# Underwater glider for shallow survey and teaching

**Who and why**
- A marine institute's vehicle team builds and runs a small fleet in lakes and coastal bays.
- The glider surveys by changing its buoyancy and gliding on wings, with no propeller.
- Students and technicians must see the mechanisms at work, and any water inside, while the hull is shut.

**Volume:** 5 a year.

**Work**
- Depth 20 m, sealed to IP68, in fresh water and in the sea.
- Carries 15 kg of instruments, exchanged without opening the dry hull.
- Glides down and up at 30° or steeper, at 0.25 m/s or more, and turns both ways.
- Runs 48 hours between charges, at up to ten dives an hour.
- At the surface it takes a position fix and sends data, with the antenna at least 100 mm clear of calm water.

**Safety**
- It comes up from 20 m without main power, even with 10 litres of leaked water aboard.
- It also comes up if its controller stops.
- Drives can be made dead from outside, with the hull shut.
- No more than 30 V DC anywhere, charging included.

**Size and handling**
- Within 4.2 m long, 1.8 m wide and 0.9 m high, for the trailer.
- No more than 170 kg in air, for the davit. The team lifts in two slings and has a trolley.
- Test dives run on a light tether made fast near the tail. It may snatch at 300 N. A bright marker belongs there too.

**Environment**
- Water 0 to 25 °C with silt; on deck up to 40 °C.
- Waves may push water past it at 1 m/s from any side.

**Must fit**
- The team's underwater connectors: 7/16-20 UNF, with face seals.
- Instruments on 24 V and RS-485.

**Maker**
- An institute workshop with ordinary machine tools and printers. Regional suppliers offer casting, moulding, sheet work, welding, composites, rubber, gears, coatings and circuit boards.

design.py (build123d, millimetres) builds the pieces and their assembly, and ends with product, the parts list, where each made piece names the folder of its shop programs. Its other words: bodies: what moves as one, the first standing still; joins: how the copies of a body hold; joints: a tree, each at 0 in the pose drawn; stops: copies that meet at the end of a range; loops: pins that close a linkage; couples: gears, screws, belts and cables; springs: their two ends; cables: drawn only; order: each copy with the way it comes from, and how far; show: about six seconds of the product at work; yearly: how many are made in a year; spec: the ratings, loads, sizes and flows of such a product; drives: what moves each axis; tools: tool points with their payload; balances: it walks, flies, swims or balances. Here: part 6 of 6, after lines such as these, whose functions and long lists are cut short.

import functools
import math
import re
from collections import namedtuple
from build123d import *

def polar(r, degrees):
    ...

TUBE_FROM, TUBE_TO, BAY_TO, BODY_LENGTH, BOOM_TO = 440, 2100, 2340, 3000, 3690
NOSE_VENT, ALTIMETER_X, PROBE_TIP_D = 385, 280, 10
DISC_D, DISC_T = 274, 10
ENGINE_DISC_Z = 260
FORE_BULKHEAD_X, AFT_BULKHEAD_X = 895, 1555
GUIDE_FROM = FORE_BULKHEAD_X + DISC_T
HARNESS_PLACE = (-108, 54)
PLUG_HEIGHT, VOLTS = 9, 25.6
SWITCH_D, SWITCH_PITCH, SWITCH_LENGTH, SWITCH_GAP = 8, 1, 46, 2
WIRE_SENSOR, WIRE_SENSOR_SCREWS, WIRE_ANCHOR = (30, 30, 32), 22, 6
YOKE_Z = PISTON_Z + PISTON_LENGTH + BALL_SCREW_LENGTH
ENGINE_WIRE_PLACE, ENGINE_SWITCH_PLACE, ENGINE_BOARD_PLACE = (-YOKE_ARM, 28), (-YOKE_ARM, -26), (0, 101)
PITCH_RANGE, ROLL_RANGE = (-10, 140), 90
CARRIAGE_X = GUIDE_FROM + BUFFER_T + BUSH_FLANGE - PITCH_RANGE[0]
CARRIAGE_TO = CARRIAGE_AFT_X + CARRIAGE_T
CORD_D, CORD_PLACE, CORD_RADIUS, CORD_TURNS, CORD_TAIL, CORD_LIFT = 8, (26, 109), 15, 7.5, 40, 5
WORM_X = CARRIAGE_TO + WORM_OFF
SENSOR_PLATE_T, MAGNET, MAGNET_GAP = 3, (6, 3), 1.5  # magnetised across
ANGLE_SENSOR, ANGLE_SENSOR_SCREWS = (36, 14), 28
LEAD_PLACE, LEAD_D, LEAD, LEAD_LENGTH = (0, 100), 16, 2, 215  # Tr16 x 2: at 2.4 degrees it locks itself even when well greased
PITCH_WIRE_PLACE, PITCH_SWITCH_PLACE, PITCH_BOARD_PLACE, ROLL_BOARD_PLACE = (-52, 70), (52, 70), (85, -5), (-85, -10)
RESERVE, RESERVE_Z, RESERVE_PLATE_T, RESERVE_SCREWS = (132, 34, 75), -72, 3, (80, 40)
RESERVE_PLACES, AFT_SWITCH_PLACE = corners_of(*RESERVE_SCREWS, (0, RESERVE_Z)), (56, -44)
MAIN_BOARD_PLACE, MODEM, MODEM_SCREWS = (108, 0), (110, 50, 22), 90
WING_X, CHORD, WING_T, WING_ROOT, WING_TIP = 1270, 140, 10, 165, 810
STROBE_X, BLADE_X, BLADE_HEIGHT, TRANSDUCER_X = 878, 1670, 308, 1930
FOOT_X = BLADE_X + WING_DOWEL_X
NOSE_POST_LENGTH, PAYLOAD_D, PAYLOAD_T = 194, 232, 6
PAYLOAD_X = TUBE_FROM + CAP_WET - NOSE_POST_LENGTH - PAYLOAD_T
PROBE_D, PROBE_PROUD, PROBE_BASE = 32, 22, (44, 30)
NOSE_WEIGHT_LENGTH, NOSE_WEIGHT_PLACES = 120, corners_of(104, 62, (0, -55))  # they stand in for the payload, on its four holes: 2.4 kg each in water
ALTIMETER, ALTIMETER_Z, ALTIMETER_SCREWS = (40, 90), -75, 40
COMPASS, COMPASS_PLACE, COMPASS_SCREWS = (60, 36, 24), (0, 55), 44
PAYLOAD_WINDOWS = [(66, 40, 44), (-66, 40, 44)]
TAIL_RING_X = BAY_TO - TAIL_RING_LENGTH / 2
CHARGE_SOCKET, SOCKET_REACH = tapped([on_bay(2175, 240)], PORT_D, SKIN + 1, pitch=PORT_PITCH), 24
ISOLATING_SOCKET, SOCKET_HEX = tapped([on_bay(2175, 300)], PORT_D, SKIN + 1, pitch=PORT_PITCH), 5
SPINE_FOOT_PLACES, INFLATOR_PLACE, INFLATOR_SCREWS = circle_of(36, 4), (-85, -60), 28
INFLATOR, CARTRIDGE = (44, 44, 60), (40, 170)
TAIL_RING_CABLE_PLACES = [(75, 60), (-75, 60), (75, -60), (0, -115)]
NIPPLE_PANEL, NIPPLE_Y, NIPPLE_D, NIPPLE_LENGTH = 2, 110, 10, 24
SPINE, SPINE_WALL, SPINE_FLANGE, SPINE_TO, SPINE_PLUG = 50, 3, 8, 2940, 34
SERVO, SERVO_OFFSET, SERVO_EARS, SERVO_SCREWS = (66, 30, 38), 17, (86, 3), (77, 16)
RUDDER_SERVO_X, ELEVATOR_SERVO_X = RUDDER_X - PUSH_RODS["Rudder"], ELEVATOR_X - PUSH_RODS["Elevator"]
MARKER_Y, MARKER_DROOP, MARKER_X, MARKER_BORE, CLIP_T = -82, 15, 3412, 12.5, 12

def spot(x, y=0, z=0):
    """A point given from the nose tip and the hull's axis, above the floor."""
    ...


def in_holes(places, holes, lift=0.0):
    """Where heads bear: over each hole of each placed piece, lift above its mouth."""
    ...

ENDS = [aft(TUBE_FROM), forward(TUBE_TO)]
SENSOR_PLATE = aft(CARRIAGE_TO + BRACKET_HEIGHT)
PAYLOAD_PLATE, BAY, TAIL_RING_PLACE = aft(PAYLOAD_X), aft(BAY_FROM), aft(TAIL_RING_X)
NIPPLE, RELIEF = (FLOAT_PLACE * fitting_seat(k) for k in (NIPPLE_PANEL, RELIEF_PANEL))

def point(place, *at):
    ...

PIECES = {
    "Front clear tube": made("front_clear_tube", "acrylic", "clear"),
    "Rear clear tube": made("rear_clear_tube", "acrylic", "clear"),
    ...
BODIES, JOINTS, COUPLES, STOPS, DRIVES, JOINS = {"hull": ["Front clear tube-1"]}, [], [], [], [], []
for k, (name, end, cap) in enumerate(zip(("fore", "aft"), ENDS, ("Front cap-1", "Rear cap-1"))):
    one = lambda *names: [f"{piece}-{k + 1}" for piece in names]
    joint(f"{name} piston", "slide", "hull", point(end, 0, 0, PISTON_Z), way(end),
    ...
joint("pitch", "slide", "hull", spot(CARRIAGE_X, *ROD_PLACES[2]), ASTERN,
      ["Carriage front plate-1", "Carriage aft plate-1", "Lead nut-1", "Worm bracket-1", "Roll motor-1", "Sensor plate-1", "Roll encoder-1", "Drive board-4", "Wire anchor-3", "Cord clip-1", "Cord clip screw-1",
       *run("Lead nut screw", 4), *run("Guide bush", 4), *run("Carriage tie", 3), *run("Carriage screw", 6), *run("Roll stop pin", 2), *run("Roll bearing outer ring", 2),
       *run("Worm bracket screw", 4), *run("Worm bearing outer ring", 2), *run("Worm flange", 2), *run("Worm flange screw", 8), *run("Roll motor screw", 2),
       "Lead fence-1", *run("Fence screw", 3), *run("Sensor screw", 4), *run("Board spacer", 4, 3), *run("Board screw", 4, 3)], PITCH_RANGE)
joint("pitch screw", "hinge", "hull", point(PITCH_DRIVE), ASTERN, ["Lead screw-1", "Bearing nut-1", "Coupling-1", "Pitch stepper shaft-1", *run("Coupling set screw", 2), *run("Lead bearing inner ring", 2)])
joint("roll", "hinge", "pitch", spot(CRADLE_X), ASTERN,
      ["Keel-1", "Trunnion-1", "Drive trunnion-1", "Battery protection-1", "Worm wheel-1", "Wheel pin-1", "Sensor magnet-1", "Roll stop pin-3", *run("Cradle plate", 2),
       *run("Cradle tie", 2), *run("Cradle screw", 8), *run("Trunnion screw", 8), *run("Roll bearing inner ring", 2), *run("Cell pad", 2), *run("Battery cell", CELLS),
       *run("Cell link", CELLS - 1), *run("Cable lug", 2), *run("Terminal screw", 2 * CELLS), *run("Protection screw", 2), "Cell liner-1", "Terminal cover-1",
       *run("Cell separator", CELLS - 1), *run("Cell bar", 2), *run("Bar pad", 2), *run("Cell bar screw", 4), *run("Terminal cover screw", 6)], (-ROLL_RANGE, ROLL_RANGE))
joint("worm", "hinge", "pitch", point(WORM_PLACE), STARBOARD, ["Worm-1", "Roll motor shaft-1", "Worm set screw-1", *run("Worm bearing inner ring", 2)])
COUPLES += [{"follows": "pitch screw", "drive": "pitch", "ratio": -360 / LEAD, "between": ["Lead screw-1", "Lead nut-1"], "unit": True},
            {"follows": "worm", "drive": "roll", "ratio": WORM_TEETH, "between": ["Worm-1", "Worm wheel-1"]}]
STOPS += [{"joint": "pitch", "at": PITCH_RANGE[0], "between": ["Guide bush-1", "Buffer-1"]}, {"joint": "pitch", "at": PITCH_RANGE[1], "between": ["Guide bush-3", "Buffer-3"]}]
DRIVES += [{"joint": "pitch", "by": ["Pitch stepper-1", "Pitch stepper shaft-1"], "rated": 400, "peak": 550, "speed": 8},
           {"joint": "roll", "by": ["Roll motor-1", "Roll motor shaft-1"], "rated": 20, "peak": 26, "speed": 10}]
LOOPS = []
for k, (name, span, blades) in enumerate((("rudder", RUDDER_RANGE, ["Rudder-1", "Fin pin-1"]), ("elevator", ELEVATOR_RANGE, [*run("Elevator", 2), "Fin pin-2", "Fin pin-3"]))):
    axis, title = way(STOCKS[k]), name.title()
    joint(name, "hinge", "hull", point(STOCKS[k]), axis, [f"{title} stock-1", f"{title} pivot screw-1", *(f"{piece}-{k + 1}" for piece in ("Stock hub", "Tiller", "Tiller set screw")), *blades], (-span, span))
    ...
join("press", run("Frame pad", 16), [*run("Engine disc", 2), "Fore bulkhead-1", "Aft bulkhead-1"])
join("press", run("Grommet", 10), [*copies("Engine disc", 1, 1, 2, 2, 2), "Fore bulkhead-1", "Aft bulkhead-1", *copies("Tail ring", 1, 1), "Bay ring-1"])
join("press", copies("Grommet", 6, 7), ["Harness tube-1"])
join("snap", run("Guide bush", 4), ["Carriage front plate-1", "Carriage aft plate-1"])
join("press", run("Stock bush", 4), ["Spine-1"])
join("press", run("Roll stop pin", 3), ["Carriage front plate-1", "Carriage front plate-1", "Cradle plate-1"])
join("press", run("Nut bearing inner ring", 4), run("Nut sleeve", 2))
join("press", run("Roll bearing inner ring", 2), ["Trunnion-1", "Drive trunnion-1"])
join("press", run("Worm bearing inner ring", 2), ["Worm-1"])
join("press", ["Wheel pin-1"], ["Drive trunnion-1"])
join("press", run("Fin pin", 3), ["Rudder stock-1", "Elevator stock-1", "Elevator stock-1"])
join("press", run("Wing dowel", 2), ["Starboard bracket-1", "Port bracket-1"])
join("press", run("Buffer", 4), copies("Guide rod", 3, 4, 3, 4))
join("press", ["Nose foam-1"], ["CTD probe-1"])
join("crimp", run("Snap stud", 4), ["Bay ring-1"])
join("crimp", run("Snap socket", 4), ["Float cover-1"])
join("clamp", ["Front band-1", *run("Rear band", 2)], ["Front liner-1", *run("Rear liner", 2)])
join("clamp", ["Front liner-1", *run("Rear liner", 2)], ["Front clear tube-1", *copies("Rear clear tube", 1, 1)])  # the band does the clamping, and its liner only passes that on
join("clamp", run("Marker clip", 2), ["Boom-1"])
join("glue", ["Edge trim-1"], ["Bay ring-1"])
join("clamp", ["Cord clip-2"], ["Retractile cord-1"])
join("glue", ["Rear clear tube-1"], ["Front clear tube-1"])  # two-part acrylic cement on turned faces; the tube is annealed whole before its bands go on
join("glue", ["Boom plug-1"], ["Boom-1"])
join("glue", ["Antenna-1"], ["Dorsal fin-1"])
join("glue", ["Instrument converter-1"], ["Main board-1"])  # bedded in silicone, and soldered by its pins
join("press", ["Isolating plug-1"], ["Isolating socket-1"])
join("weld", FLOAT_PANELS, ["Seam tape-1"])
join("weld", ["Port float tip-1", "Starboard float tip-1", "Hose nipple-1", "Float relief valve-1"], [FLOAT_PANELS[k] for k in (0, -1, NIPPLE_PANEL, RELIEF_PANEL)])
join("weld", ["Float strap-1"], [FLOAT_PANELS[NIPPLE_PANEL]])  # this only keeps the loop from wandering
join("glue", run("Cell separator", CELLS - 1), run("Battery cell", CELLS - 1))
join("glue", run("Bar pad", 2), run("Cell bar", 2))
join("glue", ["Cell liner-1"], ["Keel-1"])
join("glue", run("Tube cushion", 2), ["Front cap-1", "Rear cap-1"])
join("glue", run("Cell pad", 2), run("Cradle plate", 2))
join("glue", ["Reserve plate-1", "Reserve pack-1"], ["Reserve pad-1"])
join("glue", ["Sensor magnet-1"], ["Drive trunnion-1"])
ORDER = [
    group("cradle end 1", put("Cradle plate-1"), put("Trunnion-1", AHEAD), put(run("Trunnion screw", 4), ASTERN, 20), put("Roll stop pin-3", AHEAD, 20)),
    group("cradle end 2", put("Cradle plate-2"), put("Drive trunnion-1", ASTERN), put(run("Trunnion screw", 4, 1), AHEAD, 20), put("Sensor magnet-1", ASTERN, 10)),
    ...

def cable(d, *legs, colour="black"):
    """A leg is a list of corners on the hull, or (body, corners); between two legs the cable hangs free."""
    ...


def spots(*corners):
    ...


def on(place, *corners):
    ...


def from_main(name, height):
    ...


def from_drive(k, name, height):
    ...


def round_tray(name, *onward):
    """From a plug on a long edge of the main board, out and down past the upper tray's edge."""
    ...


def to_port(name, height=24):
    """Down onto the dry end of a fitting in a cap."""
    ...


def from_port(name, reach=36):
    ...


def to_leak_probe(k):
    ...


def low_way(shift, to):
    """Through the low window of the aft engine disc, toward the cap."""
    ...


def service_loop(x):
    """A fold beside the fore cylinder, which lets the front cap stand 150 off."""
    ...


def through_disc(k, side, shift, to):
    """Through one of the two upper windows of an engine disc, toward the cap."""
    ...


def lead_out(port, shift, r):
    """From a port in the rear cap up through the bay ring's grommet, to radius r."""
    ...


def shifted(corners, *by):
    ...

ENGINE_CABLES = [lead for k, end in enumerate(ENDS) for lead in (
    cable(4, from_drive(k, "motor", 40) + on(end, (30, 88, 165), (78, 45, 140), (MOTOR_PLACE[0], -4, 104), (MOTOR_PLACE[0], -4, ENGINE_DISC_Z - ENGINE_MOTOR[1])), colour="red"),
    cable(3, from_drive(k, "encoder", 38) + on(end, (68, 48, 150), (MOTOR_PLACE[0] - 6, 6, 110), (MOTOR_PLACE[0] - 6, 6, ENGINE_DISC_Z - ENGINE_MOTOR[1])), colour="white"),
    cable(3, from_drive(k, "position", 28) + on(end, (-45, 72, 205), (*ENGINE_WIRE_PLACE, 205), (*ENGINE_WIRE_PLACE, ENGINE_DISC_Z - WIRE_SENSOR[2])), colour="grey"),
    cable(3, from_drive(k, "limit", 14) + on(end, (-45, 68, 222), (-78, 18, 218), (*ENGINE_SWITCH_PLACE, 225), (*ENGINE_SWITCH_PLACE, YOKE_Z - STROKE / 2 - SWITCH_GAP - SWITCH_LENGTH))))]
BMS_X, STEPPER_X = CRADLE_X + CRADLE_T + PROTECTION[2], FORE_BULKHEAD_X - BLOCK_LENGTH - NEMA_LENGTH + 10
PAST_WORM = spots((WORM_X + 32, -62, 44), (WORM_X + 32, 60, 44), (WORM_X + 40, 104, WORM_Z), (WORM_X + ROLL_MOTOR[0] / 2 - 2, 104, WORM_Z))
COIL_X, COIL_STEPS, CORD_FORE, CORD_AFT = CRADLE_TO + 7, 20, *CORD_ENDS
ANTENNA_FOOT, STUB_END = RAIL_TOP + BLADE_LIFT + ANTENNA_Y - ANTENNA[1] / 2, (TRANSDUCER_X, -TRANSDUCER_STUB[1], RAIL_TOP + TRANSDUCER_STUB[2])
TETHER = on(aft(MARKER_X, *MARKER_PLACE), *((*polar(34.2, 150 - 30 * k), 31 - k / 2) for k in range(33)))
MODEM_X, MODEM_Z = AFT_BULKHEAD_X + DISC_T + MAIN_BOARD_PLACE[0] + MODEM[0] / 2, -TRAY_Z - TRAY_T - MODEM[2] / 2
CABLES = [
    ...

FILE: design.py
    cable(4, round_tray("reserve", (0, 106, -20), (-40, 15, -20), (-88, 15, -20), (-88, 15, RESERVE_Z + RESERVE[1] / 2)), colour="red"),
    # buses
    cable(4.5, spots(CORD_AFT, (CORD_AFT[0], -32, CORD_AFT[2] + 8), (CORD_AFT[0] + 30, -30, CORD_AFT[2] + 10)) + from_main("roll bus", 42)[::-1], colour="white"),
    cable(4.5, ("pitch", spots(CORD_FORE, (CORD_FORE[0] + 6, -32, CORD_FORE[2] - 2), (CORD_FORE[0] + 14, -62, 94), (WORM_X + 42, -84, 62)) + from_drive(3, "bus", 48)[::-1]), colour="white"),
    cable(4.5, from_main("fore bus", 22) + spots((1640, HARNESS_PLACE[0], HARNESS_PLACE[1] + 3), (845, HARNESS_PLACE[0], HARNESS_PLACE[1] + 3), (845, -20, 36), (845, 40, 20))
          + from_drive(2, "bus", 33)[::-1], colour="white"),
    cable(4.5, from_drive(2, "bus out", 20) + spots((800, 66, 62)) + through_disc(0, 1, (0, 0), 215) + from_drive(0, "bus", 28)[::-1], colour="white"),
    cable(4.5, from_main("aft bus", 34) + through_disc(1, 1, (-5, 0), 212) + from_drive(1, "bus", 31)[::-1], colour="white"),
    *ENGINE_CABLES,
    # pitch and roll drives
    cable(4, from_drive(2, "motor", 18) + spots((STEPPER_X, 6, 45), (STEPPER_X, 6, LEAD_PLACE[1] - 21)), colour="red"),
    cable(3, from_drive(2, "encoder", 12) + spots((820, 28, 12), (STEPPER_X - 4, -4, 48), (STEPPER_X - 4, -4, LEAD_PLACE[1] - 21.6)), colour="white"),
    cable(3, from_drive(2, "position", 22) + spots((838, 20, 45), (838, *PITCH_WIRE_PLACE), (FORE_BULKHEAD_X - WIRE_SENSOR[2], *PITCH_WIRE_PLACE)), colour="grey"),
    cable(3, from_drive(2, "limit", 14) + spots((852, *PITCH_SWITCH_PLACE), (CARRIAGE_X + PITCH_RANGE[0] - SWITCH_GAP - SWITCH_LENGTH, *PITCH_SWITCH_PLACE))),
    cable(4, ("pitch", from_drive(3, "motor", 20) + PAST_WORM), colour="red"),
    cable(3, ("pitch", from_drive(3, "encoder", 14) + shifted(PAST_WORM, 0, 3, 4)), colour="white"),
    cable(3, ("pitch", from_drive(3, "position", 38) + on(SENSOR_PLATE, (-40, 0, SENSOR_PLATE_T + 7), (-ANGLE_SENSOR[0] / 2, 0, SENSOR_PLATE_T + 7))), colour="grey"),
    cable(3, round_tray("limit", (0, 106, -10), (-70, 85, -10), (-104, 78, -14), (-122, *AFT_SWITCH_PLACE)) + spots((CARRIAGE_TO + PITCH_RANGE[1] + SWITCH_GAP + SWITCH_LENGTH, *AFT_SWITCH_PLACE))),
    # modems
    cable(3, round_tray("satellite", (0, -106, MODEM_Z), (0, -53, MODEM_Z)), colour="grey"),
    cable(3, round_tray("radio", (0, -106, -58), (0, -60, -82), (0, 28, -84), (0, 28, MODEM_Z - MODEM[2] / 2)), colour="grey"),
    *(cable(3.6, spots((MODEM_X, y, MODEM_Z), (MODEM_X + dx, y, MODEM_Z), (MODEM_X + dx, -114, MODEM_Z)) + low_way(shift, z) + on(ENDS[1], (x, 34, z - 14)) + to_port(name, 22))
      for name, y, dx, shift, x, z in (("satellite", -28, 16, (4, 0), 112, 96), ("radio", 28, 24, (0, -4), 104, 110))),
    *(cable(3.6, out + [[FOOT_X + dx, *out[-1][1:]]] + spots((FOOT_X + dx, out[-1][1], 204), (FOOT_X + dx, -3.2, 222), (FOOT_X + dx, -3.2, ANTENNA_FOOT)))
      for name, shift, dx in (("satellite", (-2.5, -3), -2), ("radio", (-2.5, 3), 2)) for out in [lead_out(name, shift, 171)]),
    # through the rear cap
    cable(4.5, from_main("acoustic", 30) + through_disc(1, -1, (2, 4), 110) + to_port("acoustic"), colour="grey"),
    cable(4.5, from_main("rudder", 26) + through_disc(1, 1, (2, -2), 130) + on(ENDS[1], (80, 40, 104)) + to_port("rudder"), colour="grey"),
    cable(4.5, from_main("elevator", 34) + through_disc(1, -1, (3, -4), 120) + on(ENDS[1], (-76, 52, 84)) + to_port("elevator"), colour="grey"),
    cable(4, from_main("inflator", 30) + through_disc(1, -1, (-4, 0), 130) + on(ENDS[1], (-72, 72, 100), (-112, 10, 78), (-90, -52, 76)) + to_port("inflator", 22), colour="grey"),

    cable(4.5, from_main("charge", 24) + spots((1765, -110, 55), (1775, -114, -36)) + low_way((0, 4), 84)[1:] + to_port("charge", 22), colour="grey"),
    cable(3, round_tray("aft leak", (0, -110, -40)) + low_way((-4, 0), 72)[1:] + on(ENDS[1], (72, -64, 66), (62, -108, 66)) + to_leak_probe(1), colour="grey"),
    cable(5, lead_out("acoustic", (3, 0), 177) + spots((TRANSDUCER_X + 100, -60, 168), (TRANSDUCER_X, STUB_END[1] - 26, STUB_END[2] - 6), STUB_END)),
    cable(5, from_port("charge", 47) + [point(place, 0, 0, -SOCKET_REACH) for place in in_holes(BAY, CHARGE_SOCKET)]),
    cable(5, from_port("rudder", 70) + spots((TAIL_RING_X - 36, *TAIL_RING_CABLE_PLACES[1]), (BAY_TO + 40, *TAIL_RING_CABLE_PLACES[1]), (RUDDER_SERVO_X - 80, -55, -45),
                                     (RUDDER_SERVO_X - 42, 0, -62), (RUDDER_SERVO_X - 42, 0, -SPINE / 2 - SERVO_EARS[1]))),
    cable(5, from_port("elevator", 70) + spots((TAIL_RING_X - 36, *TAIL_RING_CABLE_PLACES[0]), (BAY_TO + 60, *TAIL_RING_CABLE_PLACES[0]), (ELEVATOR_SERVO_X - 42, 60, 0),
                                     (ELEVATOR_SERVO_X - 42, SPINE / 2 + SERVO_EARS[1], 0))),
    cable(5, from_port("inflator", 44.2) + shifted(on(in_holes(BAY, ISOLATING_SOCKET)[0], (0, 0, -SOCKET_REACH)), -2.8, 0, 0)),
    cable(5, shifted(on(in_holes(BAY, ISOLATING_SOCKET)[0], (0, 0, -SOCKET_REACH)), 2.8, 0, 0) + from_port("inflator", 49.8)[1:]
          + spots((TAIL_RING_X - 100, *INFLATOR_PLACE), (TAIL_RING_X - INFLATOR[2], *INFLATOR_PLACE))),
    cable(8, spots((TAIL_RING_X - 36, INFLATOR_PLACE[0], INFLATOR_PLACE[1] + INFLATOR[1] / 2), (TAIL_RING_X - 36, INFLATOR_PLACE[0], 5))
          + on(NIPPLE, (0, 0, 70), (0, 0, NIPPLE_LENGTH)), colour="blue"),  # gas hose
    # through the front cap
    cable(4.5, from_main("nose", 26) + spots((1600, HARNESS_PLACE[0], HARNESS_PLACE[1] - 3), (825, HARNESS_PLACE[0], HARNESS_PLACE[1] - 3), (790, -68, 62))
          + through_disc(0, -1, (2, 2), 165) + on(ENDS[0], (34, 110, 165), (34, 110, 122), (-47.5, 100, 122)) + to_port("altimeter", 30), colour="grey"),
    cable(3, from_main("fore leak", 26) + spots((1655, HARNESS_PLACE[0] - 4.3, HARNESS_PLACE[1]), (812, HARNESS_PLACE[0] - 4.3, HARNESS_PLACE[1]), (778, -72, 60))
          + through_disc(0, -1, (-3, -3), 210) + on(ENDS[0], (-72, 62, 190)) + service_loop(-116) + on(ENDS[0], (-72, -64, 66), (-62, -108, 66)) + to_leak_probe(0), colour="grey"),
    cable(3, from_drive(0, "bus out", 46) + on(ENDS[0], (-62, 60, 180)) + service_loop(-104) + to_port("depth", 24), colour="white"),
    *(cable(3, to_port(a, height)[::-1] + to_port(b, height), colour="grey") for a, b, height in (("altimeter", "compass", 12), ("compass", "payload", 16), ("payload", "CTD", 12))),
    cable(5, from_port("CTD", 60) + spots((PAYLOAD_X + 46, *PAYLOAD_WINDOWS[0][:2]), (PAYLOAD_X - 17, *PAYLOAD_WINDOWS[0][:2]), (PAYLOAD_X - 17, *polar(PROBE_BASE[0] / 2, 30)))),
    cable(5, from_port("compass") + spots((PAYLOAD_X + 66, 12, COMPASS_PLACE[1]), (PAYLOAD_X + PAYLOAD_T + COMPASS[2], 12, COMPASS_PLACE[1]))),
    cable(5, from_port("altimeter") + spots((ALTIMETER_X, 0, 12), (ALTIMETER_X, 0, ALTIMETER_Z + ALTIMETER[1] / 2))),
    cable(4, TETHER + spots((MARKER_X + 12, -140, -54), (2480, -435, 0)), colour="yellow"),  # the first metre of the trials' tether
    # the position sensors' draw wires
    *(cable(0.6, on(end, (*ENGINE_WIRE_PLACE, ENGINE_DISC_Z), (*ENGINE_WIRE_PLACE, ENGINE_DISC_Z + DISC_T)),
            (f"{name} piston", on(end, *((*ENGINE_WIRE_PLACE, YOKE_Z - WIRE_ANCHOR - z) for z in (2, 0)))), colour="grey") for name, end in zip(("fore", "aft"), ENDS)),
    cable(0.6, spots((FORE_BULKHEAD_X, *PITCH_WIRE_PLACE), (GUIDE_FROM, *PITCH_WIRE_PLACE)),
          ("pitch", spots(*((CARRIAGE_X - WIRE_ANCHOR - x, *PITCH_WIRE_PLACE) for x in (2, 0)))), colour="grey"),
]

product = {
    "name": "Underwater glider", "yearly": 5, "pieces": PIECES, "bodies": BODIES, "joins": JOINS, "joints": JOINTS, "stops": STOPS, "loops": LOOPS, "couples": COUPLES,
    "drives": DRIVES, "cables": CABLES, "order": ORDER, "balances": True,
    "springs": [{"copy": "Retractile cord-1", "from": ["pitch", spot(CORD_FORE[0], *CORD_PLACE)], "to": ["hull", spot(CORD_AFT[0], *CORD_PLACE)]}],
    # The payload bolts on in place of the nose weights: with their discs they weigh 10.7 kg in water, and 15 kg of instruments as dense as aluminium 9.4
    "tools": [{"on": "Payload plate-1", "at": spot(PAYLOAD_X + PAYLOAD_T + NOSE_WEIGHT_LENGTH / 2, 0, -55), "payload_kg": 15}],
    "show": [
        {"move": {"fore piston": 60, "aft piston": 60, "pitch": PITCH_RANGE[0], "elevator": 25}, "seconds": 1.5},
        {"move": {"roll": 80, "rudder": 50}, "seconds": 1},
        {"move": {"fore piston": -60, "aft piston": -60, "pitch": 135, "elevator": -25, "roll": 0, "rudder": 0}, "seconds": 2},
        {"move": {"roll": -80, "rudder": -50}, "seconds": 1},
        {"move": {"fore piston": 0, "aft piston": 0, "pitch": 0, "elevator": 0, "roll": 0, "rudder": 0}, "seconds": 1.5}],
    "spec": {"size": [BOOM_TO + PROBE_PROUD, 2 * WING_TIP, None], "grams": 150000, "depth_m": 20, "volts": VOLTS, "ip": 68, "use": "outdoor, wet"},
}
